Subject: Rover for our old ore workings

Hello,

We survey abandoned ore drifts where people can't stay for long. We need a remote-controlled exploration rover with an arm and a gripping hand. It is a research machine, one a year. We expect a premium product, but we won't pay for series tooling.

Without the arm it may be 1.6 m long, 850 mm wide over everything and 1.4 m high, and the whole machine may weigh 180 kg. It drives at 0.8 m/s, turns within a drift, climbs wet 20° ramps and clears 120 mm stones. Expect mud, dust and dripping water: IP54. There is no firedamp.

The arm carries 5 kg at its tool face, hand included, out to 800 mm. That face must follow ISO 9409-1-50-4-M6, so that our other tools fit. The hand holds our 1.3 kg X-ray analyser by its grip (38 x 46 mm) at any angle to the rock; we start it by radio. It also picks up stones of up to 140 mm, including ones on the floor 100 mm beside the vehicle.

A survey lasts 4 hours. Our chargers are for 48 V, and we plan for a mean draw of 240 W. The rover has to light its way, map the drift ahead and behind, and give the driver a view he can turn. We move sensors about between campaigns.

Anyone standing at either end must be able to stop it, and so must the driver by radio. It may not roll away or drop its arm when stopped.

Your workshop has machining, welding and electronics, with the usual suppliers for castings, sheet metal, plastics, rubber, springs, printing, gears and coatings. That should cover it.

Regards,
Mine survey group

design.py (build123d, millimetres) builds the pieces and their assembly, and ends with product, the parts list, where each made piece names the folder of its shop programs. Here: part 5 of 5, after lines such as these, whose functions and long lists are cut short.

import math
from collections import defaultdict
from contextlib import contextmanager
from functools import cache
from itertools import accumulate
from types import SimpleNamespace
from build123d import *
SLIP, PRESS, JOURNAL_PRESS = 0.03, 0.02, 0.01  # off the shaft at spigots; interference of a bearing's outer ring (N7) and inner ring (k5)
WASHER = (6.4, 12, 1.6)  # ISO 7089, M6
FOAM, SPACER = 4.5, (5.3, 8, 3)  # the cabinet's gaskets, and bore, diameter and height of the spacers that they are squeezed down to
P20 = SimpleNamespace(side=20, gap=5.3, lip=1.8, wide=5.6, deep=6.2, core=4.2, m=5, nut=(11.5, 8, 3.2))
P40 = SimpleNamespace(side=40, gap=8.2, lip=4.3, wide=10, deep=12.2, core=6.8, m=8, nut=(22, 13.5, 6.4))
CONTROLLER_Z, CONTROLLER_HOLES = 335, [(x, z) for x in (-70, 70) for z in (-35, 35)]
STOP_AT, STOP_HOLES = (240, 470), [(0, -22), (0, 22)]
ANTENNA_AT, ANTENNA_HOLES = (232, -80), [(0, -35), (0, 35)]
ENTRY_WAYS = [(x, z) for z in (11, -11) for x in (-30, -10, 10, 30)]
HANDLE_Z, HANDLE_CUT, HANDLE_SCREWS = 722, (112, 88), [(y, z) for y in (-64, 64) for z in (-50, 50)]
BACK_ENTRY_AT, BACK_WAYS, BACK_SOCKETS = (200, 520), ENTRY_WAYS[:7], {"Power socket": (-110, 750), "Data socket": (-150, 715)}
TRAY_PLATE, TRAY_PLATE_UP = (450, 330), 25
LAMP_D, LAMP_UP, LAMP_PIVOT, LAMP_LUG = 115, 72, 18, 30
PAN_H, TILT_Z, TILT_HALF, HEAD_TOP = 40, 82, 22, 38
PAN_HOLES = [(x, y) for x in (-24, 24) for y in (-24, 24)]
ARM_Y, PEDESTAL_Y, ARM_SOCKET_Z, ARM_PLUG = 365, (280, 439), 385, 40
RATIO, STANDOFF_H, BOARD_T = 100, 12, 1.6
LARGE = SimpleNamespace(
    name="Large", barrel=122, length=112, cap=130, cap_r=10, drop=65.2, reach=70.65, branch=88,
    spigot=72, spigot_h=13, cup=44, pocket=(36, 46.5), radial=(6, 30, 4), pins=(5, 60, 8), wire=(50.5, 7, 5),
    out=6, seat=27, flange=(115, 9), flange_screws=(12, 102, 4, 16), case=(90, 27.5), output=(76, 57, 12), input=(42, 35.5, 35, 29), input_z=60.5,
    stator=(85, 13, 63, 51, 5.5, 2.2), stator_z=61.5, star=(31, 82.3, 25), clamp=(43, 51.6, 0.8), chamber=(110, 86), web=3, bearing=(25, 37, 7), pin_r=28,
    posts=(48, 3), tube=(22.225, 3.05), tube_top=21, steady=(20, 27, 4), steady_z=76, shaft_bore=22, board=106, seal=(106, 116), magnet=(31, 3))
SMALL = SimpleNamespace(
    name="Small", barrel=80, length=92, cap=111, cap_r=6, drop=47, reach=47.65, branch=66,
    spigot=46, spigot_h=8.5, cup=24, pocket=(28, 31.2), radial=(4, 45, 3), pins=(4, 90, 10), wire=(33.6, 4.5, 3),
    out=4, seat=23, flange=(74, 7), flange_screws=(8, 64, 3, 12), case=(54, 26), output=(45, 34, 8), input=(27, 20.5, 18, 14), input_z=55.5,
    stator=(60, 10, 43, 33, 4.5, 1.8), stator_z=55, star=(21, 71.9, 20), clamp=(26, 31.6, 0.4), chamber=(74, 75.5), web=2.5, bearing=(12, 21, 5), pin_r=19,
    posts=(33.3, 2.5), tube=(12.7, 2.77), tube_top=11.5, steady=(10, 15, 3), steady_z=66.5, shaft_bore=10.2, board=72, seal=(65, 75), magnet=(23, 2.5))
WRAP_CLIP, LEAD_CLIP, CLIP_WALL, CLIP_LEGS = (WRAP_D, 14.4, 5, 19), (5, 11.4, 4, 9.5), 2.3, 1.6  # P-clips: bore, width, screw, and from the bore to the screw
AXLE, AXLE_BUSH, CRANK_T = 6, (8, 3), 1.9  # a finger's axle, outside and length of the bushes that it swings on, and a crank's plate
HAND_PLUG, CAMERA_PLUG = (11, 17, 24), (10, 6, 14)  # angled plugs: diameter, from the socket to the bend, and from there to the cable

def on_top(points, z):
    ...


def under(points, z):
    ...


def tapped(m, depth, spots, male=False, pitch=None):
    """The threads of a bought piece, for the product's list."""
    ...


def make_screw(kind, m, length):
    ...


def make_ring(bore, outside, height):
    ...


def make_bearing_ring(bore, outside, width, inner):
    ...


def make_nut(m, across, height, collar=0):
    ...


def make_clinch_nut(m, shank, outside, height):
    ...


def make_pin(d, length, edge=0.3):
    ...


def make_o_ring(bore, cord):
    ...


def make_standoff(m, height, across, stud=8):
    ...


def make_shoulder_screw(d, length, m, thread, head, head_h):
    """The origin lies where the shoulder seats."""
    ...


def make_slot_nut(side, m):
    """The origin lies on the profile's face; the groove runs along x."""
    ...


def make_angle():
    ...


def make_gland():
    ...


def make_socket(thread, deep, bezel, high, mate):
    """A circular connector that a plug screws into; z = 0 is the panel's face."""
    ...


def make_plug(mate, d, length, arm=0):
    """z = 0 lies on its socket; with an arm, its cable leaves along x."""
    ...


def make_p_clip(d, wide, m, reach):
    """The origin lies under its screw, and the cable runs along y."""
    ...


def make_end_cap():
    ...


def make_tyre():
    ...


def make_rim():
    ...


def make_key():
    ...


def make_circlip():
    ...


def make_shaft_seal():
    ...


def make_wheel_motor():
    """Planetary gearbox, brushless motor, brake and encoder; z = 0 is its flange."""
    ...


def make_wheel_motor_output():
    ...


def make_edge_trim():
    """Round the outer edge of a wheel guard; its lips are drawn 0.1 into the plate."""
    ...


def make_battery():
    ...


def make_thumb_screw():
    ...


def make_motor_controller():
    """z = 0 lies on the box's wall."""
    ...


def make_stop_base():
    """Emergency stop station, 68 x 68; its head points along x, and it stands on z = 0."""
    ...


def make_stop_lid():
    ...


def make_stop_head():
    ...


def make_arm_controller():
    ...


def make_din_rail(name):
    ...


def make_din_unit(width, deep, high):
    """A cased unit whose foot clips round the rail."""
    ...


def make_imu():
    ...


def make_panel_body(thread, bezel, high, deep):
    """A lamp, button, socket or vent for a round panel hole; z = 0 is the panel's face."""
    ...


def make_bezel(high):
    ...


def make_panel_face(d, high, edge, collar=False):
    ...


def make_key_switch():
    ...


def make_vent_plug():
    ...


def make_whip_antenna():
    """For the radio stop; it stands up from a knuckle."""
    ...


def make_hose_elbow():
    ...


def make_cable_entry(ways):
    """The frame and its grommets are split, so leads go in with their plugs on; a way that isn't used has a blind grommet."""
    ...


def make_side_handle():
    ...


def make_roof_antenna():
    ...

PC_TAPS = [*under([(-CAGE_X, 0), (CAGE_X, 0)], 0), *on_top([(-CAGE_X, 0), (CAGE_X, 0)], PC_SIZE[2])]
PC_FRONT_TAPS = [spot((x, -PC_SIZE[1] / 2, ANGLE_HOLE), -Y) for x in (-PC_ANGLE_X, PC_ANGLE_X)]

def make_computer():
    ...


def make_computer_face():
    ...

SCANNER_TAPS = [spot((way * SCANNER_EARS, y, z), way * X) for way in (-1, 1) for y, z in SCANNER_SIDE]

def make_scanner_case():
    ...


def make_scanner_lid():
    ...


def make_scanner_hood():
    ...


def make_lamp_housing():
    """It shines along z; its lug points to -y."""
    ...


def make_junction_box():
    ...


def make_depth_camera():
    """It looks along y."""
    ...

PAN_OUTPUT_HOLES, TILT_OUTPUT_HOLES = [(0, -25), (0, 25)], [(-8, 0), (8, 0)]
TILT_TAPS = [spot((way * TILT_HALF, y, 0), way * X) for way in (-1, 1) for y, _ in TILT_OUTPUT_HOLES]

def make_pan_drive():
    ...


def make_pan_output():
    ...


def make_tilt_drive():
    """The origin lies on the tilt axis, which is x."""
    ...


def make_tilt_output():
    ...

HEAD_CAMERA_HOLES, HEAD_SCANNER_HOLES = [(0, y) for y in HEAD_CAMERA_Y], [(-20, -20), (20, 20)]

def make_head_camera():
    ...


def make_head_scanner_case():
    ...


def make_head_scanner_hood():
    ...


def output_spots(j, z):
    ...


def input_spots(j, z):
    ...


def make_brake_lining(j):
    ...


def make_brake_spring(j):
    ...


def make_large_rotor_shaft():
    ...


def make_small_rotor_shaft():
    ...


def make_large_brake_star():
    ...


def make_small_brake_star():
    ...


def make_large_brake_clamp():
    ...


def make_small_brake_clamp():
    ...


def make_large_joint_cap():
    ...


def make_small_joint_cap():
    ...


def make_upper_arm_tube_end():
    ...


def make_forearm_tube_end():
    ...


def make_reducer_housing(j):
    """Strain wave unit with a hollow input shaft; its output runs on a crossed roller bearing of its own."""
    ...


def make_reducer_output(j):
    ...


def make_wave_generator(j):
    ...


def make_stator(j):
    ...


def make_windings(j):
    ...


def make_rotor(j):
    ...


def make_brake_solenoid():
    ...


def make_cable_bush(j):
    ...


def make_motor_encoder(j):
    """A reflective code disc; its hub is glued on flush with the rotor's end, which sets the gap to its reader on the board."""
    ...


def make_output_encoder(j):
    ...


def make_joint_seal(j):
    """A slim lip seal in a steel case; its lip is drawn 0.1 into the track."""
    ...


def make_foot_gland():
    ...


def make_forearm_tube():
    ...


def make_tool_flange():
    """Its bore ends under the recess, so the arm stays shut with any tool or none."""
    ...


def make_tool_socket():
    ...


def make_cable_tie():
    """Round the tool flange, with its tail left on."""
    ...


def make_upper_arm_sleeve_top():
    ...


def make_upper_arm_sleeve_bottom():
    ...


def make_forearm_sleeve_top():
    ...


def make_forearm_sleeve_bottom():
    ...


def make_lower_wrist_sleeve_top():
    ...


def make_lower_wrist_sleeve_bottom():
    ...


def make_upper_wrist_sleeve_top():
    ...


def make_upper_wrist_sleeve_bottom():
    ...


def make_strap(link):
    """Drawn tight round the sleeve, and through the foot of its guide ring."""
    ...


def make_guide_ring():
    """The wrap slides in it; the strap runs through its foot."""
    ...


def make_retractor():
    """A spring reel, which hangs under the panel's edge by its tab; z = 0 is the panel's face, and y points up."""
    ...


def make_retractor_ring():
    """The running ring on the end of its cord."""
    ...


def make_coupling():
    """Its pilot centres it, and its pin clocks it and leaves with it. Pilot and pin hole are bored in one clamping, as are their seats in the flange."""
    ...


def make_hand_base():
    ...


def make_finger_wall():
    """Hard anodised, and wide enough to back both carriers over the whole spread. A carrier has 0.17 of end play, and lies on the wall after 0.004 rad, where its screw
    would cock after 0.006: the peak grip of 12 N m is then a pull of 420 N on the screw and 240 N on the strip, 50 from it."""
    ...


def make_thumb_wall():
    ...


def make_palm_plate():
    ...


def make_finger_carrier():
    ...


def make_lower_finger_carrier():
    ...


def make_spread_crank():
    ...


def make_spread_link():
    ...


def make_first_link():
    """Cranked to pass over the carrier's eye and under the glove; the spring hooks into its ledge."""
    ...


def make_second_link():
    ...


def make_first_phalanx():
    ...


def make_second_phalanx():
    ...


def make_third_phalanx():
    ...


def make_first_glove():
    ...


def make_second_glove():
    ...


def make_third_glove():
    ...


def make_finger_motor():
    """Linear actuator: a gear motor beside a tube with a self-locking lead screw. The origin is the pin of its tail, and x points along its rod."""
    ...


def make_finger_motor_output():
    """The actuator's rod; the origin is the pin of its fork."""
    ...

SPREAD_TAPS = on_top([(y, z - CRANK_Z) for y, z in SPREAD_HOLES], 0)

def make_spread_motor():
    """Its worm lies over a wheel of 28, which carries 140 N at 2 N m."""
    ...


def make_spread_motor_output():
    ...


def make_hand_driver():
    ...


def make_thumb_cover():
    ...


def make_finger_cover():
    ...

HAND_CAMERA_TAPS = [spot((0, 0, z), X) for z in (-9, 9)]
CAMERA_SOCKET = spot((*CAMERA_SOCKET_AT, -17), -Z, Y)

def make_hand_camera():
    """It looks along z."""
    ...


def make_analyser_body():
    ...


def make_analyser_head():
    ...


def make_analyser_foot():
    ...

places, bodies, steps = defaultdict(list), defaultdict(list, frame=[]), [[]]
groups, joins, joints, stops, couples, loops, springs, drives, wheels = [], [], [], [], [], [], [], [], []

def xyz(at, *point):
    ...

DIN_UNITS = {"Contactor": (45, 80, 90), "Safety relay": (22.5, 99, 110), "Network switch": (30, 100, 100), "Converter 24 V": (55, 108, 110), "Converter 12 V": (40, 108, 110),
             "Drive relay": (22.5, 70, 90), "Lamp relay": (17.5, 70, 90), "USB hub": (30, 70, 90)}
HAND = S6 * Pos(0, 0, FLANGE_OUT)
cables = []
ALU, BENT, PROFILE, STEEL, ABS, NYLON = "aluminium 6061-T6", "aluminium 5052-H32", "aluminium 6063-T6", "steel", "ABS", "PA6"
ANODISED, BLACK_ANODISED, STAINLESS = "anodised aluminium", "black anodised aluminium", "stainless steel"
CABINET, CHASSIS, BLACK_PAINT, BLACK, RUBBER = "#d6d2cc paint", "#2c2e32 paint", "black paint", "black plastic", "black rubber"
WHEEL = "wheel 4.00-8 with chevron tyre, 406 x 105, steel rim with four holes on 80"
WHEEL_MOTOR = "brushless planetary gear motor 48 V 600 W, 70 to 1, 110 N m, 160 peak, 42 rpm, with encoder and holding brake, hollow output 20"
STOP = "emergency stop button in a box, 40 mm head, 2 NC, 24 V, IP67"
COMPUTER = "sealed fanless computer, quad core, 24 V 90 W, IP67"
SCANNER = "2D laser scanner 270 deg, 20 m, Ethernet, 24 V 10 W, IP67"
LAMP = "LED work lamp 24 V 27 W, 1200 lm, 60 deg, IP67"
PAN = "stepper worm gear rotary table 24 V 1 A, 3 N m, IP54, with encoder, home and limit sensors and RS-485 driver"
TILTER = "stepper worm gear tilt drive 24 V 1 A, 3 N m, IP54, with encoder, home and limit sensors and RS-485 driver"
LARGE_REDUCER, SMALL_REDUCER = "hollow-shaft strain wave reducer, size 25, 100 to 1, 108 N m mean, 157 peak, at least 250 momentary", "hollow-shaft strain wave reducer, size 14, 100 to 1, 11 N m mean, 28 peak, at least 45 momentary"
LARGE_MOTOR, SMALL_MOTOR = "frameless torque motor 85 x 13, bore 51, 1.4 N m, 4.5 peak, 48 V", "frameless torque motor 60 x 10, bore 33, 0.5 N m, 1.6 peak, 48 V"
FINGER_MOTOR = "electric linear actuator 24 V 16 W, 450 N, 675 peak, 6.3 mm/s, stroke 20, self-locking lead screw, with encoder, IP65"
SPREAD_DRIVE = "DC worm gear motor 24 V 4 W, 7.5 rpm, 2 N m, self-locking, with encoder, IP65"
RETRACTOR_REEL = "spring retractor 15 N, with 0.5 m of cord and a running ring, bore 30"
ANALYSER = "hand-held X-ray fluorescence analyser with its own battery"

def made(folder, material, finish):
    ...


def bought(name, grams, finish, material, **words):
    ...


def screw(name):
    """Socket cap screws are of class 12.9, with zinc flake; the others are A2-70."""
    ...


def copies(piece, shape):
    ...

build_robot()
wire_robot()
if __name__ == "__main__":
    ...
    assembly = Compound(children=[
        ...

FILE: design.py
        *copies("Forearm tube", make_forearm_tube()),  # Forearm tube
        *copies("Upper arm tube end", make_upper_arm_tube_end()),  # Upper arm tube end
        *copies("Forearm tube end", make_forearm_tube_end()),  # Forearm tube end
        *copies("Tool flange", make_tool_flange()),  # Tool flange
        *copies("Coupling", make_coupling()),  # Coupling
        *copies("Large rotor shaft", make_large_rotor_shaft()),  # Large rotor shaft
        *copies("Small rotor shaft", make_small_rotor_shaft()),  # Small rotor shaft
        *copies("Large brake star", make_large_brake_star()),  # Large brake star
        *copies("Small brake star", make_small_brake_star()),  # Small brake star
        *copies("Large brake clamp", make_large_brake_clamp()),  # Large brake clamp
        *copies("Small brake clamp", make_small_brake_clamp()),  # Small brake clamp
        *copies("Large joint cap", make_large_joint_cap()),  # Large joint cap
        *copies("Small joint cap", make_small_joint_cap()),  # Small joint cap
        *copies("Upper arm sleeve top", make_upper_arm_sleeve_top()),  # Upper arm sleeve top
        *copies("Upper arm sleeve bottom", make_upper_arm_sleeve_bottom()),  # Upper arm sleeve bottom
        *copies("Forearm sleeve top", make_forearm_sleeve_top()),  # Forearm sleeve top
        *copies("Forearm sleeve bottom", make_forearm_sleeve_bottom()),  # Forearm sleeve bottom
        *copies("Lower wrist sleeve top", make_lower_wrist_sleeve_top()),  # Lower wrist sleeve top
        *copies("Lower wrist sleeve bottom", make_lower_wrist_sleeve_bottom()),  # Lower wrist sleeve bottom
        *copies("Upper wrist sleeve top", make_upper_wrist_sleeve_top()),  # Upper wrist sleeve top
        *copies("Upper wrist sleeve bottom", make_upper_wrist_sleeve_bottom()),  # Upper wrist sleeve bottom
        *copies("Hand base", make_hand_base()),  # Hand base
        *copies("Finger wall", make_finger_wall()),  # Finger wall
        *copies("Thumb wall", make_thumb_wall()),  # Thumb wall
        *copies("Palm plate", make_palm_plate()),  # Palm plate
        *copies("Finger carrier", make_finger_carrier()),  # Finger carrier
        *copies("Lower finger carrier", make_lower_finger_carrier()),  # Lower finger carrier
        *copies("Spread crank", make_spread_crank()),  # Spread crank
        *copies("First phalanx", make_first_phalanx()),  # First phalanx
        *copies("Second phalanx", make_second_phalanx()),  # Second phalanx
        *copies("Third phalanx", make_third_phalanx()),  # Third phalanx
        *copies("Spread link", make_spread_link()),  # Spread link
        *copies("First link", make_first_link()),  # First link
        *copies("Second link", make_second_link()),  # Second link
        *copies("First glove", make_first_glove()),  # First glove
        *copies("Second glove", make_second_glove()),  # Second glove
        *copies("Third glove", make_third_glove()),  # Third glove
        *copies("Thumb cover", make_thumb_cover()),  # Thumb cover
        *copies("Finger cover", make_finger_cover()),  # Finger cover
        *copies("Tyre", make_tyre()),  # Tyre
        *copies("Rim", make_rim()),  # Rim
        *copies("Wheel motor", make_wheel_motor()),  # Wheel motor
        *copies("Wheel motor output", make_wheel_motor_output()),  # Wheel motor output
        *copies("Hub bearing inner ring", make_bearing_ring(25, 52, 15, True)),  # Hub bearing inner ring
        *copies("Hub bearing outer ring", make_bearing_ring(25, 52, 15, False)),  # Hub bearing outer ring
        *copies("Large rotor bearing inner ring", make_bearing_ring(*LARGE.bearing, True)),  # Large rotor bearing inner ring
        *copies("Large rotor bearing outer ring", make_bearing_ring(*LARGE.bearing, False)),  # Large rotor bearing outer ring
        *copies("Small rotor bearing inner ring", make_bearing_ring(*SMALL.bearing, True)),  # Small rotor bearing inner ring
        *copies("Small rotor bearing outer ring", make_bearing_ring(*SMALL.bearing, False)),  # Small rotor bearing outer ring
        *copies("Large tube bearing inner ring", make_bearing_ring(*LARGE.steady, True)),  # Large tube bearing inner ring
        *copies("Large tube bearing outer ring", make_bearing_ring(*LARGE.steady, False)),  # Large tube bearing outer ring
        *copies("Small tube bearing inner ring", make_bearing_ring(*SMALL.steady, True)),  # Small tube bearing inner ring
        *copies("Small tube bearing outer ring", make_bearing_ring(*SMALL.steady, False)),  # Small tube bearing outer ring
        *copies("Shaft seal", make_shaft_seal()),  # Shaft seal
        *copies("Hub O-ring", make_o_ring(59.5, 1.5)),  # Hub O-ring
        *copies("Large joint seal", make_joint_seal(LARGE)),  # Large joint seal
        *copies("Small joint seal", make_joint_seal(SMALL)),  # Small joint seal
        *copies("Circlip", make_circlip()),  # Circlip
        *copies("Key", make_key()),  # Key
        *copies("Motor controller", make_motor_controller()),  # Motor controller
        *copies("Battery", make_battery()),  # Battery
        *copies("Thumb screw", make_thumb_screw()),  # Thumb screw
        *copies("Stop station base", make_stop_base()),  # Stop station base
        *copies("Stop station lid", make_stop_lid()),  # Stop station lid
        *copies("Stop station head", make_stop_head()),  # Stop station head
        *copies("Slot nut M5", make_slot_nut(20, 5)),  # Slot nut M5
        *copies("Large slot nut M5", make_slot_nut(40, 5)),  # Large slot nut M5
        *copies("Large slot nut M6", make_slot_nut(40, 6)),  # Large slot nut M6
        *copies("Angle", make_angle()),  # Angle
        *copies("Black angle", make_angle()),  # Black angle
        *copies("End cap", make_end_cap()),  # End cap
        *copies("Edge trim", make_edge_trim()),  # Edge trim
        *copies("Cable gland", make_gland()),  # Cable gland
        *copies("Foot gland", make_foot_gland()),  # Foot gland
        *copies("Lock nut M16", make_nut(16, 21, 5)),  # Lock nut M16
        *copies("Panel nut M22", make_nut(22, 27, 5)),  # Panel nut M22
        *copies("Lock nut M32", make_nut(32, 38, 5)),  # Lock nut M32
        *copies("Lock nut M6", make_nut(6, 10, 5.2, 1.8)),  # Lock nut M6
        *copies("Tapping screw 2.9x16", make_screw("TAPPING", 2.9, 16)),  # Tapping screw 2.9x16
        *copies("Washer M6", make_ring(*WASHER)),  # Washer M6
        *copies("Gasket spacer", make_ring(*SPACER)),  # Gasket spacer
        *copies("Clinch nut M4", make_clinch_nut(4, 5.4, 7.9, 2)),  # Clinch nut M4
        *copies("Clinch nut M5", make_clinch_nut(5, 6.4, 8.7, 2)),  # Clinch nut M5
        *copies("Clinch nut M6", make_clinch_nut(6, 8.7, 11, 4)),  # Clinch nut M6
        *copies("Clinch standoff", make_ring(5, 7.1, TRAY_PLATE_UP)),  # Clinch standoff
        *copies("Standoff M3", make_standoff(3, STANDOFF_H, 5.5)),  # Standoff M3
        *copies("Standoff M2.5", make_standoff(2.5, STANDOFF_H, 4.5)),  # Standoff M2.5
        *copies("DIN rail", make_din_rail("DIN rail")),  # DIN rail

        *copies("Short DIN rail", make_din_rail("Short DIN rail")),  # Short DIN rail
        *copies("Contactor", make_din_unit(*DIN_UNITS["Contactor"])),  # Contactor
        *copies("Safety relay", make_din_unit(*DIN_UNITS["Safety relay"])),  # Safety relay
        *copies("Network switch", make_din_unit(*DIN_UNITS["Network switch"])),  # Network switch
        *copies("Converter 24 V", make_din_unit(*DIN_UNITS["Converter 24 V"])),  # Converter 24 V
        *copies("Converter 12 V", make_din_unit(*DIN_UNITS["Converter 12 V"])),  # Converter 12 V
        *copies("Drive relay", make_din_unit(*DIN_UNITS["Drive relay"])),  # Drive relay
        *copies("Lamp relay", make_din_unit(*DIN_UNITS["Lamp relay"])),  # Lamp relay
        *copies("USB hub", make_din_unit(*DIN_UNITS["USB hub"])),  # USB hub
        *copies("Arm controller", make_arm_controller()),  # Arm controller
        *copies("Inertial unit", make_imu()),  # Inertial unit
        *copies("Red lamp body", make_bezel(5)),  # Red lamp body
        *copies("Red lamp lens", make_panel_face(22, 11, 4, True)),  # Red lamp lens
        *copies("Yellow lamp body", make_bezel(5)),  # Yellow lamp body
        *copies("Yellow lamp lens", make_panel_face(22, 11, 4, True)),  # Yellow lamp lens
        *copies("Green lamp body", make_bezel(5)),  # Green lamp body
        *copies("Green lamp lens", make_panel_face(22, 11, 4, True)),  # Green lamp lens
        *copies("Yellow button body", make_bezel(9)),  # Yellow button body
        *copies("Yellow button", make_panel_face(22, 5.5, 1, True)),  # Yellow button
        *copies("Blue button body", make_bezel(9)),  # Blue button body
        *copies("Blue button", make_panel_face(22, 5.5, 1, True)),  # Blue button
        *copies("Red button body", make_bezel(9)),  # Red button body
        *copies("Red button", make_panel_face(22, 5.5, 1, True)),  # Red button
        *copies("Service socket", make_panel_body(22, 29, 4, 26)),  # Service socket
        *copies("Service socket cap", make_panel_face(28, 12, 2)),  # Service socket cap
        *copies("Data socket", make_panel_body(22, 33, 5, 26)),  # Data socket
        *copies("Data socket plug", make_panel_face(26, 24, 5)),  # Data socket plug
        *copies("Power socket", make_panel_body(22, 33, 5, 26)),  # Power socket
        *copies("Power socket plug", make_panel_face(26, 24, 5)),  # Power socket plug
        *copies("Key switch", make_key_switch()),  # Key switch
        *copies("Vent plug", make_vent_plug()),  # Vent plug
        *copies("Network socket", make_panel_body(16, 20, 12, 20)),  # Network socket
        *copies("Arm socket", make_socket(16, 14, 20, 5, 12)),  # Arm socket
        *copies("Arm socket plug", make_plug(12, 18, ARM_PLUG)),  # Arm socket plug
        *copies("Hose elbow", make_hose_elbow()),  # Hose elbow
        *copies("Cable entry", make_cable_entry(ENTRY_WAYS)),  # Cable entry
        *copies("Back cable entry", make_cable_entry(BACK_WAYS)),  # Back cable entry
        *copies("Side handle", make_side_handle()),  # Side handle
        *copies("Roof antenna", make_roof_antenna()),  # Roof antenna
        *copies("Whip antenna", make_whip_antenna()),  # Whip antenna
        *copies("Computer", make_computer()),  # Computer
        *copies("Computer face", make_computer_face()),  # Computer face
        *copies("Scanner", make_scanner_case()),  # Scanner
        *copies("Scanner lid", make_scanner_lid()),  # Scanner lid
        *copies("Scanner hood", make_scanner_hood()),  # Scanner hood
        *copies("Lamp", make_lamp_housing()),  # Lamp
        *copies("Lamp lens", make_panel_face(LAMP_D - 10, 5, 2)),  # Lamp lens
        *copies("Junction box", make_junction_box()),  # Junction box
        *copies("Depth camera", make_depth_camera()),  # Depth camera
        *copies("Pan drive", make_pan_drive()),  # Pan drive
        *copies("Pan drive output", make_pan_output()),  # Pan drive output
        *copies("Tilt drive", make_tilt_drive()),  # Tilt drive
        *copies("Tilt drive output", make_tilt_output()),  # Tilt drive output
        *copies("Head camera", make_head_camera()),  # Head camera
        *copies("Head camera glass", make_panel_face(38, 3, 0.5, True)),  # Head camera glass
        *copies("Head scanner", make_head_scanner_case()),  # Head scanner
        *copies("Head scanner hood", make_head_scanner_hood()),  # Head scanner hood
        *copies("Large reducer", make_reducer_housing(LARGE)),  # Large reducer
        *copies("Large reducer output", make_reducer_output(LARGE)),  # Large reducer output
        *copies("Large wave generator", make_wave_generator(LARGE)),  # Large wave generator
        *copies("Large stator", make_stator(LARGE)),  # Large stator
        *copies("Large windings", make_windings(LARGE)),  # Large windings
        *copies("Large rotor", make_rotor(LARGE)),  # Large rotor
        *copies("Large cable bush", make_cable_bush(LARGE)),  # Large cable bush
        *copies("Large motor encoder", make_motor_encoder(LARGE)),  # Large motor encoder
        *copies("Large output encoder", make_output_encoder(LARGE)),  # Large output encoder
        *copies("Small reducer", make_reducer_housing(SMALL)),  # Small reducer
        *copies("Small reducer output", make_reducer_output(SMALL)),  # Small reducer output
        *copies("Small wave generator", make_wave_generator(SMALL)),  # Small wave generator
        *copies("Small stator", make_stator(SMALL)),  # Small stator
        *copies("Small windings", make_windings(SMALL)),  # Small windings
        *copies("Small rotor", make_rotor(SMALL)),  # Small rotor
        *copies("Small cable bush", make_cable_bush(SMALL)),  # Small cable bush
        *copies("Small motor encoder", make_motor_encoder(SMALL)),  # Small motor encoder
        *copies("Small output encoder", make_output_encoder(SMALL)),  # Small output encoder
        *copies("Brake solenoid", make_brake_solenoid()),  # Brake solenoid
        *copies("Large brake lining", make_brake_lining(LARGE)),  # Large brake lining
        *copies("Large brake spring", make_brake_spring(LARGE)),  # Large brake spring
        *copies("Small brake lining", make_brake_lining(SMALL)),  # Small brake lining
        *copies("Small brake spring", make_brake_spring(SMALL)),  # Small brake spring
        *copies("Tool socket", make_tool_socket()),  # Tool socket
        *copies("Upper arm strap", make_strap("Upper arm")),  # Upper arm strap
        *copies("Forearm strap", make_strap("Forearm")),  # Forearm strap
        *copies("Guide ring", make_guide_ring()),  # Guide ring
        *copies("Retractor", make_retractor()),  # Retractor
        *copies("Retractor ring", make_retractor_ring()),  # Retractor ring
        *copies("Wrap clip", make_p_clip(*WRAP_CLIP)),  # Wrap clip
        *copies("Lead clip", make_p_clip(*LEAD_CLIP)),  # Lead clip
        *copies("Cable tie", make_cable_tie()),  # Cable tie
        *copies("Finger motor", make_finger_motor()),  # Finger motor
        *copies("Finger motor output", make_finger_motor_output()),  # Finger motor output
        *copies("Spread motor", make_spread_motor()),  # Spread motor
        *copies("Spread motor output", make_spread_motor_output()),  # Spread motor output
        *copies("Pivot screw", make_shoulder_screw(8, 10, 6, 8, 13, 5.5)),  # Pivot screw
        *copies("Link screw", make_shoulder_screw(4, 3.2, 3, 5, 6.5, 2.5)),  # Link screw
        *copies("Axle bush", make_ring(AXLE + SLIP, *AXLE_BUSH)),  # Axle bush
        *copies("Hand driver", make_hand_driver()),  # Hand driver
        *copies("Hand socket", make_socket(10, 9, 13, 3, 8)),  # Hand socket
        *copies("Hand socket plug", make_plug(8, *HAND_PLUG)),  # Hand socket plug
        *copies("Hand camera", make_hand_camera()),  # Hand camera
        *copies("Hand camera plug", make_plug(8, *CAMERA_PLUG)),  # Hand camera plug
        *copies("Analyser body", make_analyser_body()),  # Analyser body
        *copies("Analyser head", make_analyser_head()),  # Analyser head
        *copies("Analyser foot", make_analyser_foot()),  # Analyser foot
        *copies("Button screw M3x10", make_screw("ISO7380", 3, 10)),  # Button screw M3x10
        *copies("Button screw M3x8", make_screw("ISO7380", 3, 8)),  # Button screw M3x8
        *copies("Button screw M4x10", make_screw("ISO7380", 4, 10)),  # Button screw M4x10
        *copies("Button screw M4x12", make_screw("ISO7380", 4, 12)),  # Button screw M4x12
        *copies("Button screw M4x6", make_screw("ISO7380", 4, 6)),  # Button screw M4x6
        *copies("Button screw M4x8", make_screw("ISO7380", 4, 8)),  # Button screw M4x8
        *copies("Button screw M5x10", make_screw("ISO7380", 5, 10)),  # Button screw M5x10
        *copies("Button screw M5x12", make_screw("ISO7380", 5, 12)),  # Button screw M5x12
        *copies("Button screw M5x16", make_screw("ISO7380", 5, 16)),  # Button screw M5x16
        *copies("Button screw M5x25", make_screw("ISO7380", 5, 25)),  # Button screw M5x25
        *copies("Button screw M5x8", make_screw("ISO7380", 5, 8)),  # Button screw M5x8
        *copies("Button screw M6x14", make_screw("ISO7380", 6, 14)),  # Button screw M6x14
        *copies("Button screw M8x20", make_screw("ISO7380", 8, 20)),  # Button screw M8x20
        *copies("Cap screw M2.5x8", make_screw("ISO4762", 2.5, 8)),  # Cap screw M2.5x8
        *copies("Cap screw M3x12", make_screw("ISO4762", 3, 12)),  # Cap screw M3x12
        *copies("Cap screw M3x16", make_screw("ISO4762", 3, 16)),  # Cap screw M3x16
        *copies("Cap screw M3x20", make_screw("ISO4762", 3, 20)),  # Cap screw M3x20
        *copies("Cap screw M3x25", make_screw("ISO4762", 3, 25)),  # Cap screw M3x25
        *copies("Cap screw M3x8", make_screw("ISO4762", 3, 8)),  # Cap screw M3x8
        *copies("Cap screw M4x12", make_screw("ISO4762", 4, 12)),  # Cap screw M4x12
        *copies("Cap screw M4x16", make_screw("ISO4762", 4, 16)),  # Cap screw M4x16
        *copies("Cap screw M5x35", make_screw("ISO4762", 5, 35)),  # Cap screw M5x35
        *copies("Cap screw M6x16", make_screw("ISO4762", 6, 16)),  # Cap screw M6x16
        *copies("Cap screw M6x20", make_screw("ISO4762", 6, 20)),  # Cap screw M6x20
        *copies("Cap screw M6x30", make_screw("ISO4762", 6, 30)),  # Cap screw M6x30
        *copies("Cap screw M6x45", make_screw("ISO4762", 6, 45)),  # Cap screw M6x45
        *copies("Cap screw M8x25", make_screw("ISO4762", 8, 25)),  # Cap screw M8x25
        *copies("Countersunk screw M3x16", make_screw("ISO10642", 3, 16)),  # Countersunk screw M3x16
        *copies("Countersunk screw M3x20", make_screw("ISO10642", 3, 20)),  # Countersunk screw M3x20
        *copies("Countersunk screw M3x8", make_screw("ISO10642", 3, 8)),  # Countersunk screw M3x8
        *copies("Countersunk screw M4x12", make_screw("ISO10642", 4, 12)),  # Countersunk screw M4x12
        *copies("Countersunk screw M4x16", make_screw("ISO10642", 4, 16)),  # Countersunk screw M4x16
        *copies("Countersunk screw M5x16", make_screw("ISO10642", 5, 16)),  # Countersunk screw M5x16
        *copies("Countersunk screw M6x16", make_screw("ISO10642", 6, 16)),  # Countersunk screw M6x16
        *copies("Countersunk screw M8x20", make_screw("ISO10642", 8, 20)),  # Countersunk screw M8x20
        *copies("Dowel pin 3x14", make_pin(3, 14)),  # Dowel pin 3x14
        *copies("Dowel pin 3x24", make_pin(3, 24)),  # Dowel pin 3x24
        *copies("Dowel pin 4x14", make_pin(4, 14)),  # Dowel pin 4x14
        *copies("Dowel pin 4x18", make_pin(4, 18)),  # Dowel pin 4x18
        *copies("Dowel pin 4x8", make_pin(4, 8)),  # Dowel pin 4x8
        *copies("Dowel pin 6x12", make_pin(6, 12)),  # Dowel pin 6x12
        *copies("Dowel pin 6x26", make_pin(6, 26)),  # Dowel pin 6x26
        *copies("Dowel pin 8x18", make_pin(8, 18)),  # Dowel pin 8x18
        *copies("Grooved pin 4x8", make_pin(4, 8)),  # Grooved pin 4x8
        *copies("Grooved pin 4x16", make_pin(4, 16)),  # Grooved pin 4x16
        *copies("Grooved pin 5x16", make_pin(5, 16)),  # Grooved pin 5x16
        *copies("Hex bolt M10x16", make_screw("ISO4017", 10, 16)),  # Hex bolt M10x16
    ])

    product = {
        "name": "Mine exploration rover with arm",
        "yearly": 1,
        "pieces": {
            "Frame rail": made("frame_rail", PROFILE, ANODISED),
            "Head post": made("head_post", PROFILE, ANODISED),
            "Cross bar": made("cross_bar", PROFILE, ANODISED),
            "Rear cross bar": made("rear_cross_bar", PROFILE, ANODISED),
            "Middle bar": made("middle_bar", PROFILE, ANODISED),
            "Bottom side bar": made("bottom_side_bar", PROFILE, ANODISED),
            "Top side bar": made("top_side_bar", PROFILE, ANODISED),
            "Left top side bar": made("left_top_side_bar", PROFILE, ANODISED),
            "Guard side bar": made("guard_side_bar", PROFILE, ANODISED),
            "Cage upright": made("cage_upright", PROFILE, ANODISED),
            "Cage post": made("cage_post", PROFILE, ANODISED),
            "Rear side bar": made("rear_side_bar", PROFILE, ANODISED),
            "Camera post": made("camera_post", PROFILE, ANODISED),
            "Roof rail": made("roof_rail", PROFILE, ANODISED),
            "Long rail": made("long_rail", PROFILE, ANODISED),
            "Front drive box": made("front_drive_box", BENT, CHASSIS),
            "Rear drive box": made("rear_drive_box", BENT, CHASSIS),
            "Front box wall": made("front_box_wall", BENT, CHASSIS),
            "Rear box wall": made("rear_box_wall", BENT, CHASSIS),
            "Rear brace": made("rear_brace", BENT, CHASSIS),
            "Battery tray": made("battery_tray", BENT, CHASSIS),
            "Front deck": made("front_deck", BENT, CHASSIS),
            "Rear deck": made("rear_deck", BENT, CHASSIS),
            "Side plate": made("side_plate", ALU, CHASSIS),
            "Side shim": made("side_shim", BENT, CHASSIS),
            "Bearer": made("bearer", ALU, CHASSIS),
            "Hub housing": made("hub_housing", ALU, ANODISED),
            "Pedestal": made("pedestal", ALU, ANODISED),
            "Arm foot": made("arm_foot", ALU, ANODISED),
            "Hub shaft": made("hub_shaft", "alloy steel 42CrMo4", "nickel"),
            "Finger crank": made("finger_crank", "phosphor bronze", "bronze"),
            "Near finger crank": made("near_finger_crank", "phosphor bronze", "bronze"),
            "Slide strip": made("slide_strip", "phosphor bronze", "bronze"),
            "Finger spring": made("finger_spring", "stainless steel 304", STAINLESS),
            "Front panel": made("front_panel", BENT, CABINET),
            "Back panel": made("back_panel", BENT, CABINET),
            "Side panel": made("side_panel", BENT, CABINET),
            "Cabinet floor": made("cabinet_floor", BENT, CABINET),
            "Lid": made("lid", BENT, CABINET),
            "Gland plate": made("gland_plate", BENT, CABINET),
            "Mounting plate": made("mounting_plate", BENT, ANODISED),
            "Head plate": made("head_plate", ALU, ANODISED),
            "Lid gasket": made("lid_gasket", "foam", RUBBER),
            "Gland plate gasket": made("gland_plate_gasket", "foam", RUBBER),
            "Large cap gasket": made("large_cap_gasket", "foam", RUBBER),
            "Small cap gasket": made("small_cap_gasket", "foam", RUBBER),
            "Palm pad": made("palm_pad", "rubber EPDM", RUBBER),
            "Finger pad": made("finger_pad", "rubber EPDM", RUBBER),
            "Power board": made("power_board", "FR4", "green"),
            "Large drive board": made("large_drive_board", "FR4", "green"),
            "Small drive board": made("small_drive_board", "FR4", "green"),
            "Scanner bracket": made("scanner_bracket", BENT, BLACK_PAINT),
            "Lamp bracket": made("lamp_bracket", BENT, BLACK_PAINT),
            "Head bracket": made("head_bracket", BENT, BLACK_PAINT),
            "Hand camera bracket": made("hand_camera_bracket", BENT, BLACK_PAINT),
            "Head foot": made("head_foot", ALU, BLACK_ANODISED),
            "Large joint housing": made("large_joint_housing", "aluminium A356", "#9a9da0 paint"),
            "Small joint housing": made("small_joint_housing", "aluminium A356", "#9a9da0 paint"),
            "Elbow": made("elbow", "aluminium A356", "#9a9da0 paint"),
            "Large output flange": made("large_output_flange", ALU, ANODISED),
            "Small output flange": made("small_output_flange", ALU, ANODISED),
            "Large end shield": made("large_end_shield", ALU, ANODISED),
            "Small end shield": made("small_end_shield", ALU, ANODISED),
            "Large wire tube": made("large_wire_tube", ALU, ANODISED),
            "Small wire tube": made("small_wire_tube", ALU, ANODISED),
            "Upper arm tube": made("upper_arm_tube", ALU, ANODISED),
            "Forearm tube": made("forearm_tube", ALU, ANODISED),
            "Upper arm tube end": made("upper_arm_tube_end", ALU, ANODISED),
            "Forearm tube end": made("forearm_tube_end", ALU, ANODISED),
            "Tool flange": made("tool_flange", ALU, BLACK_ANODISED),
            "Coupling": made("coupling", ALU, BLACK_ANODISED),
            "Large rotor shaft": made("large_rotor_shaft", "aluminium 7075-T6", ANODISED),
            "Small rotor shaft": made("small_rotor_shaft", "aluminium 7075-T6", ANODISED),
            "Large brake star": made("large_brake_star", "spring steel", "blackened steel"),
            "Small brake star": made("small_brake_star", "spring steel", "blackened steel"),
            "Large brake clamp": made("large_brake_clamp", "stainless steel 304", STAINLESS),
            "Small brake clamp": made("small_brake_clamp", "stainless steel 304", STAINLESS),
            "Large joint cap": made("large_joint_cap", "PA12", "#8fc3e3 plastic"),
            "Small joint cap": made("small_joint_cap", "PA12", "#8fc3e3 plastic"),
            "Upper arm sleeve top": made("upper_arm_sleeve_top", "fabric", RUBBER),
            "Upper arm sleeve bottom": made("upper_arm_sleeve_bottom", "fabric", RUBBER),
            "Forearm sleeve top": made("forearm_sleeve_top", "fabric", RUBBER),
            "Forearm sleeve bottom": made("forearm_sleeve_bottom", "fabric", RUBBER),
            "Lower wrist sleeve top": made("lower_wrist_sleeve_top", "fabric", RUBBER),
            "Lower wrist sleeve bottom": made("lower_wrist_sleeve_bottom", "fabric", RUBBER),
            "Upper wrist sleeve top": made("upper_wrist_sleeve_top", "fabric", RUBBER),
            "Upper wrist sleeve bottom": made("upper_wrist_sleeve_bottom", "fabric", RUBBER),
            "Hand base": made("hand_base", ALU, BLACK_ANODISED),
            "Finger wall": made("finger_wall", ALU, BLACK_ANODISED),
            "Thumb wall": made("thumb_wall", ALU, BLACK_ANODISED),
            "Palm plate": made("palm_plate", ALU, BLACK_ANODISED),
            "Finger carrier": made("finger_carrier", ALU, BLACK_ANODISED),
            "Lower finger carrier": made("lower_finger_carrier", ALU, BLACK_ANODISED),
            "Spread crank": made("spread_crank", ALU, BLACK_ANODISED),
            "First phalanx": made("first_phalanx", ALU, BLACK_ANODISED),
            "Second phalanx": made("second_phalanx", ALU, BLACK_ANODISED),
            "Third phalanx": made("third_phalanx", ALU, BLACK_ANODISED),
            "Spread link": made("spread_link", ALU, BLACK_ANODISED),
            "First link": made("first_link", ALU, BLACK_ANODISED),
            "Second link": made("second_link", ALU, BLACK_ANODISED),
            "First glove": made("first_glove", "rubber polyurethane", RUBBER),
            "Second glove": made("second_glove", "rubber polyurethane", RUBBER),
            "Third glove": made("third_glove", "rubber polyurethane", RUBBER),
            "Thumb cover": made("thumb_cover", "PA12", BLACK),
            "Finger cover": made("finger_cover", "PA12", BLACK),
            "Tyre": bought(WHEEL, 2900, "#2b2926 rubber", "rubber"),
            "Rim": bought(WHEEL, 1700, "#b4b4b6 paint", STEEL),
            "Wheel motor": bought(WHEEL_MOTOR, 4900, BLACK_PAINT, ALU),
            "Wheel motor output": bought(WHEEL_MOTOR, 300, "steel", STEEL),
            "Hub bearing inner ring": {"bought": "BEARING 6205"},
            "Hub bearing outer ring": {"bought": "BEARING 6205"},
            "Large rotor bearing inner ring": {"bought": "BEARING 6805"},
            "Large rotor bearing outer ring": {"bought": "BEARING 6805"},
            "Small rotor bearing inner ring": {"bought": "BEARING 6801"},
            "Small rotor bearing outer ring": {"bought": "BEARING 6801"},
            "Large tube bearing inner ring": bought("ball bearing 6704 2RS, 20 x 27 x 4", 2, "bright steel", "bearing steel"),
            "Large tube bearing outer ring": bought("ball bearing 6704 2RS, 20 x 27 x 4", 3.5, "bright steel", "bearing steel"),
            "Small tube bearing inner ring": bought("ball bearing 6700 2RS, 10 x 15 x 3", 0.5, "bright steel", "bearing steel"),
            "Small tube bearing outer ring": bought("ball bearing 6700 2RS, 10 x 15 x 3", 1.0, "bright steel", "bearing steel"),
            "Shaft seal": bought("rotary shaft seal 35 x 52 x 7, type A, nbr", 18, RUBBER, "rubber"),
            "Hub O-ring": {"bought": "ORING 59.5x1.5"},
            "Large joint seal": bought("slim rotary shaft seal 106 x 116 x 6, springless lip, nbr", 16, RUBBER, "rubber"),
            "Small joint seal": bought("slim rotary shaft seal 65 x 75 x 6, springless lip, nbr", 10, RUBBER, "rubber"),
            "Circlip": bought("external circlip DIN 471, 25 x 1.2", 2, "blackened steel", "spring steel", flexible=True),
            "Key": bought("parallel key DIN 6885 A 6 x 6 x 40", 11, "steel", STEEL),
            "Motor controller": bought("two-channel brushless motor controller 48 V, 2 x 20 A, with a battery current limit, brake outputs and CAN", 650, BLACK_ANODISED, ALU, threads=tapped(4, 8, under(CONTROLLER_HOLES, 0))),
            "Battery": bought("lithium-ion NMC battery pack 48 V 30 Ah, 50 A, in a sealed case of 270 x 216 x 165, IP54, with protection board, fuse and thermistor", 14300, BLACK, ABS),
            "Thumb screw": bought("knurled thumb screw M6 x 14", 22, STAINLESS, STEEL, threads=tapped(6, 14, [Pos()], True)),
            "Stop station base": bought(STOP, 70, BLACK, ABS, threads=tapped(5, 9, under(STOP_HOLES, 0))),
            "Stop station lid": bought(STOP, 40, "#e8b820 plastic", ABS),
            "Stop station head": bought(STOP, 28, "#d82820 plastic", ABS),
            "Slot nut M5": bought("sliding slot nut M5 for 20 mm profile", 2, "zinc steel", STEEL, threads=tapped(5, P20.nut[2], [Pos(0, 0, -P20.lip)])),
            "Large slot nut M5": bought("sliding slot nut M5 for 40 mm profile", 14, "zinc steel", STEEL, threads=tapped(5, P40.nut[2], [Pos(0, 0, -P40.lip)])),
            "Large slot nut M6": bought("sliding slot nut M6 for 40 mm profile", 14, "zinc steel", STEEL, threads=tapped(6, P40.nut[2], [Pos(0, 0, -P40.lip)])),
            "Angle": bought("die-cast angle 20 x 20 for slotted profile", 9, ANODISED, ALU),
            "Black angle": bought("die-cast angle 20 x 20 for slotted profile, black", 9, BLACK_PAINT, ALU),
            "End cap": bought("end cap 20 x 20 for slotted profile", 1.4, BLACK, NYLON),
            "Edge trim": bought("self-gripping edge trim for 6 mm sheet, EPDM on a steel clip, 490 long", 50, RUBBER, "rubber EPDM"),
            "Cable gland": bought("cable gland M16 x 1.5, long thread, IP68, for cables of 4 to 9 mm", 8, BLACK, NYLON, threads=tapped(16, 12, [Pos()], True, 1.5)),
            "Foot gland": bought("cable gland M8 x 1.25, IP68, for cables of 3.5 to 5.2 mm", 6, "nickel", "brass", threads=tapped(8, 6, [Pos()], True)),
            "Lock nut M16": bought("plastic panel nut M16 x 1.5", 2, BLACK, NYLON, threads=tapped(16, 5, [Pos(0, 0, 5)], pitch=1.5)),
            "Panel nut M22": bought("plastic panel nut M22 x 1.5", 3, BLACK, NYLON, threads=tapped(22, 5, [Pos(0, 0, 5)], pitch=1.5)),
            "Lock nut M32": bought("plastic panel nut M32 x 1.5", 4, BLACK, NYLON, threads=tapped(32, 5, [Pos(0, 0, 5)], pitch=1.5)),
            "Lock nut M6": screw("ISO7040 M6"),
            "Tapping screw 2.9x16": screw("TAPPING 2.9x16"),
            "Washer M6": {"bought": "ISO7089 M6"},
            "Gasket spacer": bought("aluminium spacer 8 x 5.3 x 3", 0.2, ANODISED, ALU),
            "Clinch nut M4": {"bought": "CLINCH M4"},
            "Clinch nut M5": {"bought": "CLINCH M5"},
            "Clinch nut M6": {"bought": "CLINCH M6"},
            "Clinch standoff": {"bought": "STANDOFF M5x25"},
            "Standoff M3": bought("hexagon spacer M3 x 12, male and female", 2.5, "nickel", "brass", threads=tapped(3, 8, [Pos()], True) + tapped(3, 7.5, [Pos(0, 0, STANDOFF_H)])),
            "Standoff M2.5": bought("hexagon spacer M2.5 x 12, male and female", 1.6, "nickel", "brass", threads=tapped(2.5, 8, [Pos()], True) + tapped(2.5, 7.5, [Pos(0, 0, STANDOFF_H)])),
            "DIN rail": bought("mounting rail EN 60715, 35 x 7.5, 250 long", 85, "zinc steel", STEEL),
            "Short DIN rail": bought("mounting rail EN 60715, 35 x 7.5, 112 long", 38, "zinc steel", STEEL),
            "Contactor": bought("DC contactor 48 V 80 A with pre-charge, coil 24 V with diode, mirror contact", 520, "grey plastic", ABS),
            "Safety relay": bought("two-channel safety controller 24 V with radio stop receiver, delayed outputs, lamp outputs and CAN", 220, "yellow plastic", ABS),
            "Network switch": bought("gigabit Ethernet switch and WLAN router, 16 ports with PoE, 24 V 12 W", 420, "blue paint", ALU),
            "Converter 24 V": bought("DC-DC converter 48 V to 24 V, 20 A, with remote on and fused outputs", 1100, ANODISED, ALU),
            "Converter 12 V": bought("DC-DC converter 48 V to 12 V, 10 A, with remote on and fused outputs", 650, ANODISED, ALU),
            "Drive relay": bought("force-guided relay 8 A, coil 24 V with diode, mirror contact, on a base with terminals", 130, "yellow plastic", ABS),
            "Lamp relay": bought("two-channel relay module 2 x 6 A, coils 24 V with diodes", 70, "grey plastic", ABS),
            "USB hub": bought("powered USB 3.0 hub, 24 V 2 W, four ports of 5 V 0.9 A and an RS-485 port", 240, "grey paint", ALU),
            "Arm controller": bought("six-axis arm controller 48 V DC, 12 A, with brake chopper and safety inputs", 7500, "grey paint", ALU),
            "Inertial unit": bought("inertial measuring unit 12 V 0.5 W, RS-232", 55, "orange paint", ALU),
            "Red lamp body": bought("pilot lamp 22 mm, LED 24 V 0.5 W, IP54, red", 14, "grey plastic", NYLON, threads=tapped(22, 14, [Pos()], True, 1.5)),
            "Red lamp lens": bought("pilot lamp 22 mm, LED 24 V 0.5 W, IP54, red", 4, "#a03830 plastic", "PC"),
            "Yellow lamp body": bought("pilot lamp 22 mm, LED 24 V 0.5 W, IP54, yellow", 14, "grey plastic", NYLON, threads=tapped(22, 14, [Pos()], True, 1.5)),
            "Yellow lamp lens": bought("pilot lamp 22 mm, LED 24 V 0.5 W, IP54, yellow", 4, "#ffe070 plastic", "PC"),
            "Green lamp body": bought("pilot lamp 22 mm, LED 24 V 0.5 W, IP54, green", 14, "grey plastic", NYLON, threads=tapped(22, 14, [Pos()], True, 1.5)),
            "Green lamp lens": bought("pilot lamp 22 mm, LED 24 V 0.5 W, IP54, green", 4, "#20e090 plastic", "PC"),
            "Yellow button body": bought("push button switch 22 mm, 24 V 3 A, IP67, yellow", 30, "chrome", NYLON, threads=tapped(22, 14, [Pos()], True, 1.5)),
            "Yellow button": bought("push button switch 22 mm, 24 V 3 A, IP67, yellow", 3, "#c8a850 plastic", "PC"),
            "Blue button body": bought("push button switch 22 mm, 24 V 3 A, IP67, blue", 30, "chrome", NYLON, threads=tapped(22, 14, [Pos()], True, 1.5)),
            "Blue button": bought("push button switch 22 mm, 24 V 3 A, IP67, blue", 3, "#50608c plastic", "PC"),
            "Red button body": bought("push button switch 22 mm, 24 V 3 A, IP67, red", 30, "chrome", NYLON, threads=tapped(22, 14, [Pos()], True, 1.5)),
            "Red button": bought("push button switch 22 mm, 24 V 3 A, IP67, red", 3, "#a05060 plastic", "PC"),
            "Service socket": bought("service socket 22 mm with sealing cap, IP67", 18, BLACK, NYLON, threads=tapped(22, 14, [Pos()], True, 1.5)),
            "Service socket cap": bought("service socket 22 mm with sealing cap, IP67", 5, "#1c3860 plastic", NYLON),
            "Data socket": bought("data socket 22 mm with keyed plug, IP67", 20, BLACK, NYLON, threads=tapped(22, 14, [Pos()], True, 1.5)),
            "Data socket plug": bought("data socket 22 mm with keyed plug, IP67", 14, BLACK, NYLON),
            "Power socket": bought("power socket 22 mm with keyed plug, 24 V 6 A, IP67", 20, BLACK, NYLON, threads=tapped(22, 14, [Pos()], True, 1.5)),
            "Power socket plug": bought("power socket 22 mm with keyed plug, 24 V 6 A, IP67", 14, BLACK, NYLON),
            "Key switch": bought("key switch 22 mm, 48 V 3 A, IP67", 55, "chrome", "zinc", threads=tapped(22, 14, [Pos()], True, 1.5)),
            "Vent plug": bought("pressure-equalising vent plug M16 with membrane, IP67", 20, "chrome", "brass", threads=tapped(16, 14, [Pos()], True, 1.5)),
            "Network socket": bought("Ethernet panel socket M16, IP67", 24, "nickel", "brass", threads=tapped(16, 14, [Pos()], True, 1.5)),
            "Arm socket": bought("circular panel socket M16, keyed, 6 poles, 48 V 16 A, IP67", 22, "nickel", "brass", threads=tapped(16, 14, [Pos()], True, 1.5) + tapped(12, 7, [Pos(0, 0, 5)], pitch=1)),
            "Arm socket plug": bought("circular cable plug M12, keyed, 6 poles, 48 V 16 A, with cord grip, IP67", 26, "nickel", "brass", threads=tapped(12, 6.5, [Pos()], True, 1)),
            "Hose elbow": bought("conduit elbow M32, IP67", 45, BLACK, NYLON, threads=tapped(32, 12, [Pos()], True, 1.5)),
            "Cable entry": bought("split cable entry frame with 8 grommets, strain relief and gasket, IP66", 110, BLACK, NYLON),
            "Back cable entry": bought("split cable entry frame with 7 grommets and a blind one, strain relief and gasket, IP66", 110, BLACK, NYLON),
            "Side handle": bought("recessed carrying handle 144 x 118 with gasket, IP54", 150, BLACK, NYLON, threads=tapped(4, 7, under(HANDLE_SCREWS, 0))),
            "Roof antenna": bought("low roof antenna 2.4 and 5 GHz, IP67", 120, "#38342f plastic", ABS, threads=tapped(4, 7, under(ANTENNA_HOLES, 0))),
            "Whip antenna": bought("angled whip antenna 868 MHz for an M16 hole, IP67", 24, BLACK, NYLON, threads=tapped(16, 14, [Pos()], True, 1.5)),
            "Computer": bought(COMPUTER, 6600, "#8c8e92 paint", ALU, threads=tapped(5, 12, PC_TAPS + PC_FRONT_TAPS)),
            "Computer face": bought(COMPUTER, 450, CABINET, ALU),
            "Scanner": bought(SCANNER, 800, "#cfc8b8 paint", ALU, threads=tapped(5, 8, SCANNER_TAPS)),
            "Scanner lid": bought(SCANNER, 150, BLACK_PAINT, ALU),
            "Scanner hood": bought(SCANNER, 150, BLACK, "PC"),
            "Lamp": bought(LAMP, 620, BLACK_PAINT, ALU),
            "Lamp lens": bought(LAMP, 60, "white plastic", "PC"),
            "Junction box": bought("junction box 50 x 55 x 60 with terminals, 24 V 10 A, IP67", 110, "#c4c4c4 plastic", ABS),
            "Depth camera": bought("colour and depth camera 70 x 60 deg, USB 3.0, 12 V 15 W, on an M5 stud, IP54", 970, BLACK, ABS, threads=tapped(5, 12, [Pos()], True)),
            "Pan drive": bought(PAN, 520, BLACK_PAINT, ALU, threads=tapped(4, 8, under(PAN_HOLES, 0))),
            "Pan drive output": bought(PAN, 90, BLACK_PAINT, ALU, threads=tapped(4, 6.7, on_top(PAN_OUTPUT_HOLES, PAN_H))),
            "Tilt drive": bought(TILTER, 480, BLACK_PAINT, ALU),
            "Tilt drive output": bought(TILTER, 70, BLACK_PAINT, ALU, threads=tapped(4, 8, TILT_TAPS)),
            "Head camera": bought("colour camera with lens tube, gigabit Ethernet, PoE 3 W, IP67", 260, BLACK_PAINT, ALU, threads=tapped(3, 6, under(HEAD_CAMERA_HOLES, 0))),
            "Head camera glass": bought("colour camera with lens tube, gigabit Ethernet, PoE 3 W, IP67", 6, "#7c8490 plastic", "glass"),
            "Head scanner": bought("small 2D laser scanner 270 deg, 30 m, Ethernet, PoE 8 W, IP54", 170, "#c8c4c0 paint", ALU, threads=tapped(3, 6, under(HEAD_SCANNER_HOLES, 0))),
            "Head scanner hood": bought("small 2D laser scanner 270 deg, 30 m, Ethernet, PoE 8 W, IP54", 40, BLACK, "PC"),
            "Large reducer": bought(LARGE_REDUCER, 1428, "grey steel", "alloy steel"),
            "Large reducer output": bought(LARGE_REDUCER, 420, "bright steel", "bearing steel", threads=tapped(LARGE.flange_screws[2], 1.5 * LARGE.flange_screws[2], output_spots(LARGE, -LARGE.out))),
            "Large wave generator": bought(LARGE_REDUCER, 200, "bright steel", "alloy steel", threads=tapped(3, 4.5, input_spots(LARGE, -LARGE.input_z))),
            "Large stator": bought(LARGE_MOTOR, 164, "steel", "laminated silicon steel"),
            "Large windings": bought(LARGE_MOTOR, 168, "copper", "copper, potted"),
            "Large rotor": bought(LARGE_MOTOR, 120, "nickel", "steel ring with neodymium magnets"),
            "Large cable bush": bought("rubber grommet for a 7 hole", 0.1, RUBBER, "rubber NBR"),
            "Large motor encoder": bought("reflective encoder disc with hub, bore 25, 1000 lines on a 38 circle", 6, STAINLESS, STEEL),
            "Large output encoder": bought("encoder ring magnet 31 x 19 x 3, N42SH, two poles across its diameter", 10.6, "nickel", "sintered neodymium magnet"),
            "Small reducer": bought(SMALL_REDUCER, 483, "grey steel", "alloy steel"),
            "Small reducer output": bought(SMALL_REDUCER, 142, "bright steel", "bearing steel", threads=tapped(SMALL.flange_screws[2], 1.5 * SMALL.flange_screws[2], output_spots(SMALL, -SMALL.out))),
            "Small wave generator": bought(SMALL_REDUCER, 74, "bright steel", "alloy steel", threads=tapped(3, 4.5, input_spots(SMALL, -SMALL.input_z))),
            "Small stator": bought(SMALL_MOTOR, 68, "steel", "laminated silicon steel"),
            "Small windings": bought(SMALL_MOTOR, 70, "copper", "copper, potted"),
            "Small rotor": bought(SMALL_MOTOR, 54, "nickel", "steel ring with neodymium magnets"),
            "Small cable bush": bought("rubber grommet for a 4.5 hole", 0.1, RUBBER, "rubber NBR"),
            "Small motor encoder": bought("reflective encoder disc with hub, bore 12, 576 lines on a 22 circle", 3, STAINLESS, STEEL),
            "Small output encoder": bought("encoder ring magnet 23 x 9 x 2.5, N42SH, two poles across its diameter", 6.6, "nickel", "sintered neodymium magnet"),
            "Brake solenoid": bought("tubular brake solenoid 12 V 2 W, its pin sprung out, stroke 3", 6, "nickel", STEEL, threads=tapped(6, 3, [Pos()], True)),
            "Large brake lining": bought("friction lining ring 51 x 43.4 x 0.5", 0.5, "#50463c plastic", "phenolic"),
            "Large brake spring": bought("wave spring washer 51.6 x 43.4 x 0.8, three waves, 2.7 high when free, 180 N at 1.6", 3.8, "bright steel", "spring steel", flexible=True),
            "Small brake lining": bought("friction lining ring 31.6 x 26.4 x 0.5", 0.2, "#50463c plastic", "phenolic"),
            "Small brake spring": bought("wave spring washer for bearing 6201, 31.6 x 26.4 x 0.4, 50 N", 0.744, "bright steel", "spring steel", flexible=True),
            "Tool socket": bought("tool socket M8, 8 pins, 24 V 0.6 A, IP54 also when open", 5, "nickel", "brass", threads=tapped(8, 12, [Pos()], True)),
            "Upper arm strap": bought("hook-and-loop strap 18 x 400", 8, "black fabric", "fabric"),
            "Forearm strap": bought("hook-and-loop strap 18 x 350", 7, "black fabric", "fabric"),
            "Guide ring": bought("sliding guide ring, bore 30, with a foot for an 18 mm strap", 7, BLACK, NYLON),
            "Retractor": bought(RETRACTOR_REEL, 150, BLACK, NYLON),
            "Retractor ring": bought(RETRACTOR_REEL, 4, BLACK, NYLON),
            "Wrap clip": bought("rubber-lined steel cable clamp with long legs, 22 mm, M5", 11, "zinc steel", STEEL),
            "Lead clip": bought("rubber-lined steel cable clamp, 5 mm, M4", 3, "zinc steel", STEEL),
            "Cable tie": bought("cable tie 4.8 x 300, nylon, 220 N", 1.9, "white plastic", NYLON, flexible=True),
            "Finger motor": bought(FINGER_MOTOR, 110, BLACK_PAINT, ALU),
            "Finger motor output": bought(FINGER_MOTOR, 19, STAINLESS, STEEL),
            "Spread motor": bought(SPREAD_DRIVE, 140, BLACK_PAINT, ALU, threads=tapped(3, 7.5, SPREAD_TAPS)),
            "Spread motor output": bought(SPREAD_DRIVE, 15, "steel", STEEL),
            "Pivot screw": bought("precision shoulder screw 8 x 10, M6, shoulder length within 0.05", 11, STAINLESS, STEEL, threads=tapped(6, 8, [Pos()], True)),
            "Link screw": bought("shoulder screw 4 x 3.2, M3", 1.2, STAINLESS, STEEL, threads=tapped(3, 5, [Pos()], True)),
            "Axle bush": bought("plain bush 6 x 8 x 3, bronze with PTFE lining", 0.55, "bronze", "bronze"),
            "Hand driver": bought("four-channel DC motor driver 24 V, 4 x 1.5 A, encoder inputs, current sensing, RS-485, potted, IP67", 28, BLACK, ALU),
            "Hand socket": bought("circular panel socket M8, keyed, 4 poles, 30 V 4 A, IP67", 6, "nickel", "brass", threads=tapped(10, 9, [Pos()], True, 0.75) + tapped(8, 7, [Pos(0, 0, 3)], pitch=1)),
            "Hand socket plug": bought("angled circular cable plug M8, keyed, 4 poles, 30 V 4 A, IP67", 12, "nickel", "brass", threads=tapped(8, 6.5, [Pos()], True, 1)),

            "Hand camera": bought("colour and depth camera 58 x 45 deg, USB 2.0 by an M8 socket, 5 V 2.5 W, IP54", 220, BLACK, ABS, threads=tapped(3, 6, HAND_CAMERA_TAPS) + tapped(8, 7, [CAMERA_SOCKET], pitch=1)),
            "Hand camera plug": bought("low angled circular cable plug M8, keyed, 4 poles, shielded, IP67", 7, "nickel", "brass", threads=tapped(8, 6.5, [Pos()], True, 1)),
            "Analyser body": bought(ANALYSER, 650, "#7d7478 plastic", ABS, prop=True),
            "Analyser head": bought(ANALYSER, 470, "#efe2c8 plastic", ABS, prop=True),
            "Analyser foot": bought(ANALYSER, 180, "#16181e plastic", ABS, prop=True),
            "Button screw M3x10": screw("ISO7380 M3x10"),
            "Button screw M3x8": screw("ISO7380 M3x8"),
            "Button screw M4x10": screw("ISO7380 M4x10"),
            "Button screw M4x12": screw("ISO7380 M4x12"),
            "Button screw M4x6": screw("ISO7380 M4x6"),
            "Button screw M4x8": screw("ISO7380 M4x8"),
            "Button screw M5x10": screw("ISO7380 M5x10"),
            "Button screw M5x12": screw("ISO7380 M5x12"),
            "Button screw M5x16": screw("ISO7380 M5x16"),
            "Button screw M5x25": screw("ISO7380 M5x25"),
            "Button screw M5x8": screw("ISO7380 M5x8"),
            "Button screw M6x14": screw("ISO7380 M6x14"),
            "Button screw M8x20": screw("ISO7380 M8x20"),
            "Cap screw M2.5x8": screw("ISO4762 M2.5x8"),
            "Cap screw M3x12": screw("ISO4762 M3x12"),
            "Cap screw M3x16": screw("ISO4762 M3x16"),
            "Cap screw M3x20": screw("ISO4762 M3x20"),
            "Cap screw M3x25": screw("ISO4762 M3x25"),
            "Cap screw M3x8": screw("ISO4762 M3x8"),
            "Cap screw M4x12": screw("ISO4762 M4x12"),
            "Cap screw M4x16": screw("ISO4762 M4x16"),
            "Cap screw M5x35": screw("ISO4762 M5x35"),
            "Cap screw M6x16": screw("ISO4762 M6x16"),
            "Cap screw M6x20": screw("ISO4762 M6x20"),
            "Cap screw M6x30": screw("ISO4762 M6x30"),
            "Cap screw M6x45": screw("ISO4762 M6x45"),
            "Cap screw M8x25": screw("ISO4762 M8x25"),
            "Countersunk screw M3x16": screw("ISO10642 M3x16"),
            "Countersunk screw M3x20": screw("ISO10642 M3x20"),
            "Countersunk screw M3x8": screw("ISO10642 M3x8"),
            "Countersunk screw M4x12": screw("ISO10642 M4x12"),
            "Countersunk screw M4x16": screw("ISO10642 M4x16"),
            "Countersunk screw M5x16": screw("ISO10642 M5x16"),
            "Countersunk screw M6x16": screw("ISO10642 M6x16"),
            "Countersunk screw M8x20": screw("ISO10642 M8x20"),
            "Dowel pin 3x14": screw("ISO2338 3x14"),
            "Dowel pin 3x24": screw("ISO2338 3x24"),
            "Dowel pin 4x14": screw("ISO2338 4x14"),
            "Dowel pin 4x18": screw("ISO2338 4x18"),
            "Dowel pin 4x8": screw("ISO2338 4x8"),
            "Dowel pin 6x12": screw("ISO2338 6x12"),
            "Dowel pin 6x26": screw("ISO2338 6x26"),
            "Dowel pin 8x18": screw("ISO2338 8x18"),
            "Grooved pin 4x8": bought("solid grooved pin ISO 8740, 4 x 8, stainless", 0.8, STAINLESS, "stainless steel 303"),
            "Grooved pin 4x16": bought("solid grooved pin ISO 8740, 4 x 16, stainless", 1.6, STAINLESS, "stainless steel 303"),
            "Grooved pin 5x16": bought("solid grooved pin ISO 8740, 5 x 16, stainless", 2.5, STAINLESS, "stainless steel 303"),
            "Hex bolt M10x16": screw("ISO4017 M10x16"),
        },
        "bodies": dict(bodies),
        "joins": joins,
        "joints": joints,
        "stops": stops,
        "loops": loops,
        "springs": springs,
        "couples": couples,
        "drives": drives,
        # The arm's own rating at its flange. Hand and work share it, which leaves 2.7 kg in the fingers; the analyser weighs 1.3. For short lifts the controller allows 6.2 in all
        "tools": [{"on": "Tool flange-1", "at": xyz(HAND), "payload_kg": 5}],
        "rolls": {"along": [0, -1, 0], "wheels": wheels},
        # 48 V, 50 A: two single cores of 10 mm2 from the battery to studs on the power board, and by a 15 A fuse (2 x 1.5 mm2) to both converters, which the key switch turns on.
        # 48 V for the drives: 10 mm2 through the contactor and back, then fused to the front and the rear motor controller (20 A, 2 x 2.5 mm2 each) and the arm controller (15 A, 2 x 1.5 mm2).
        # The 50 A are shared so: converters 8, arm 12, and 15 for each motor controller, whose battery current limit is set to it. That gives the wheels' peak torque below 0.4 m/s,
        # and 1,250 N at full speed, more than the tyres grip.
        # 24 V, 20 A: from its converter to the computers (through the hose, then from one to the other), scanners, network switch, USB hub, safety relay, lamp relay and drive relay.
        # 24 V for the drives, 8 A: from the drive relay to the hand driver and the pan and tilt drives; their leads also hold the RS-485 pair, which comes from the USB hub.
        # 24 V for the lamps: the lamp relay switches the front pair (power socket, junction box) and the rear pair apart; the safety relay works it on the computers' word.
        # 12 V, 10 A: from its converter to the depth camera and the inertial unit. The head's cameras and scanner are fed through their network leads.
        # USB and 5 V: from the front computer by a panel socket to the hub, and on to the depth camera and the hand camera.
        # Wheel motors with their brakes and encoders: one lead each to the controller of their box; enable and the computers' CAN come by way of the safety relay.
        # Arm: 48 V and CAN run from its controller by the arm socket on the rear box and the foot's gland through the hollow shafts, board to board,
        # in ETFE cores of 0.5 mm2: two a pole (12 A) as far as the elbow, one a pole behind the 6.3 A fuse on the elbow's board.
        # A joint's board drives its motor and brake solenoid and reads both encoders; the last gives the tool socket 24 V, 0.6 A, and its solder jumper is closed to end the CAN bus.
        # Hand: three actuators (0.7 A each, 1 at their peak), the spread motor and their encoders hang on the hand driver. Its lead and the hand camera's run along the arm in the spiral wrap;
        # each has a plug at the back panel and one at the hand. The rear lamps', scanner's, stop button's and depth camera's leads go through a split entry, plugs and all.
        # Both stop buttons, the radio stop and the panel's buttons and lamps go to the safety relay. It drops the drive relay at once, has wheels and arm brake under power,
        # and drops the contactor 0.5 s later (stop category 1): all 16 drives are then dead and the computers stay on. If the supply fails, the stars slip in their clamps.
        "cables": cables,
        "order": groups + steps[0],
        "show": [
            {"move": {"roll": 400, "head pan": 50, "head tilt": 15}, "seconds": 1.5},
            {"move": {"shoulder": 25, "elbow": -20, "wrist 1": 10, "head pan": 130}, "seconds": 1.3},
            {"light": True, "seconds": 0.5},
            {"move": {"shoulder": -12, "elbow": 10, "wrist 1": 0, "wrist 3": -45, "head tilt": -20}, "seconds": 1.2},
            {"move": {"base": 40, "wrist 2": -25, "head pan": 20}, "seconds": 1},
            {"move": {"base": 0, "shoulder": 0, "elbow": 0, "wrist 2": 0, "wrist 3": 0, "head pan": -40, "head tilt": 0}, "seconds": 1},
        ],
        # Mass: the platform with its cabinet 143 kg, the arm 18.4, the hand 2.3, the analyser 1.3
        # Mean draw on a survey, W: computers 50, sensors and network 55, one pair of lamps 54, wheels 40 and arm 25 (each a quarter of the time), converters' loss 16.
        # The watts in the units' names are their most; with all lamps on and the computers flat out, the 1,440 Wh last about 3 h.
        "spec": {"grams": 165000, "volts": 48, "watts": 240, "run_hours": 4, "ip": 54},
    }
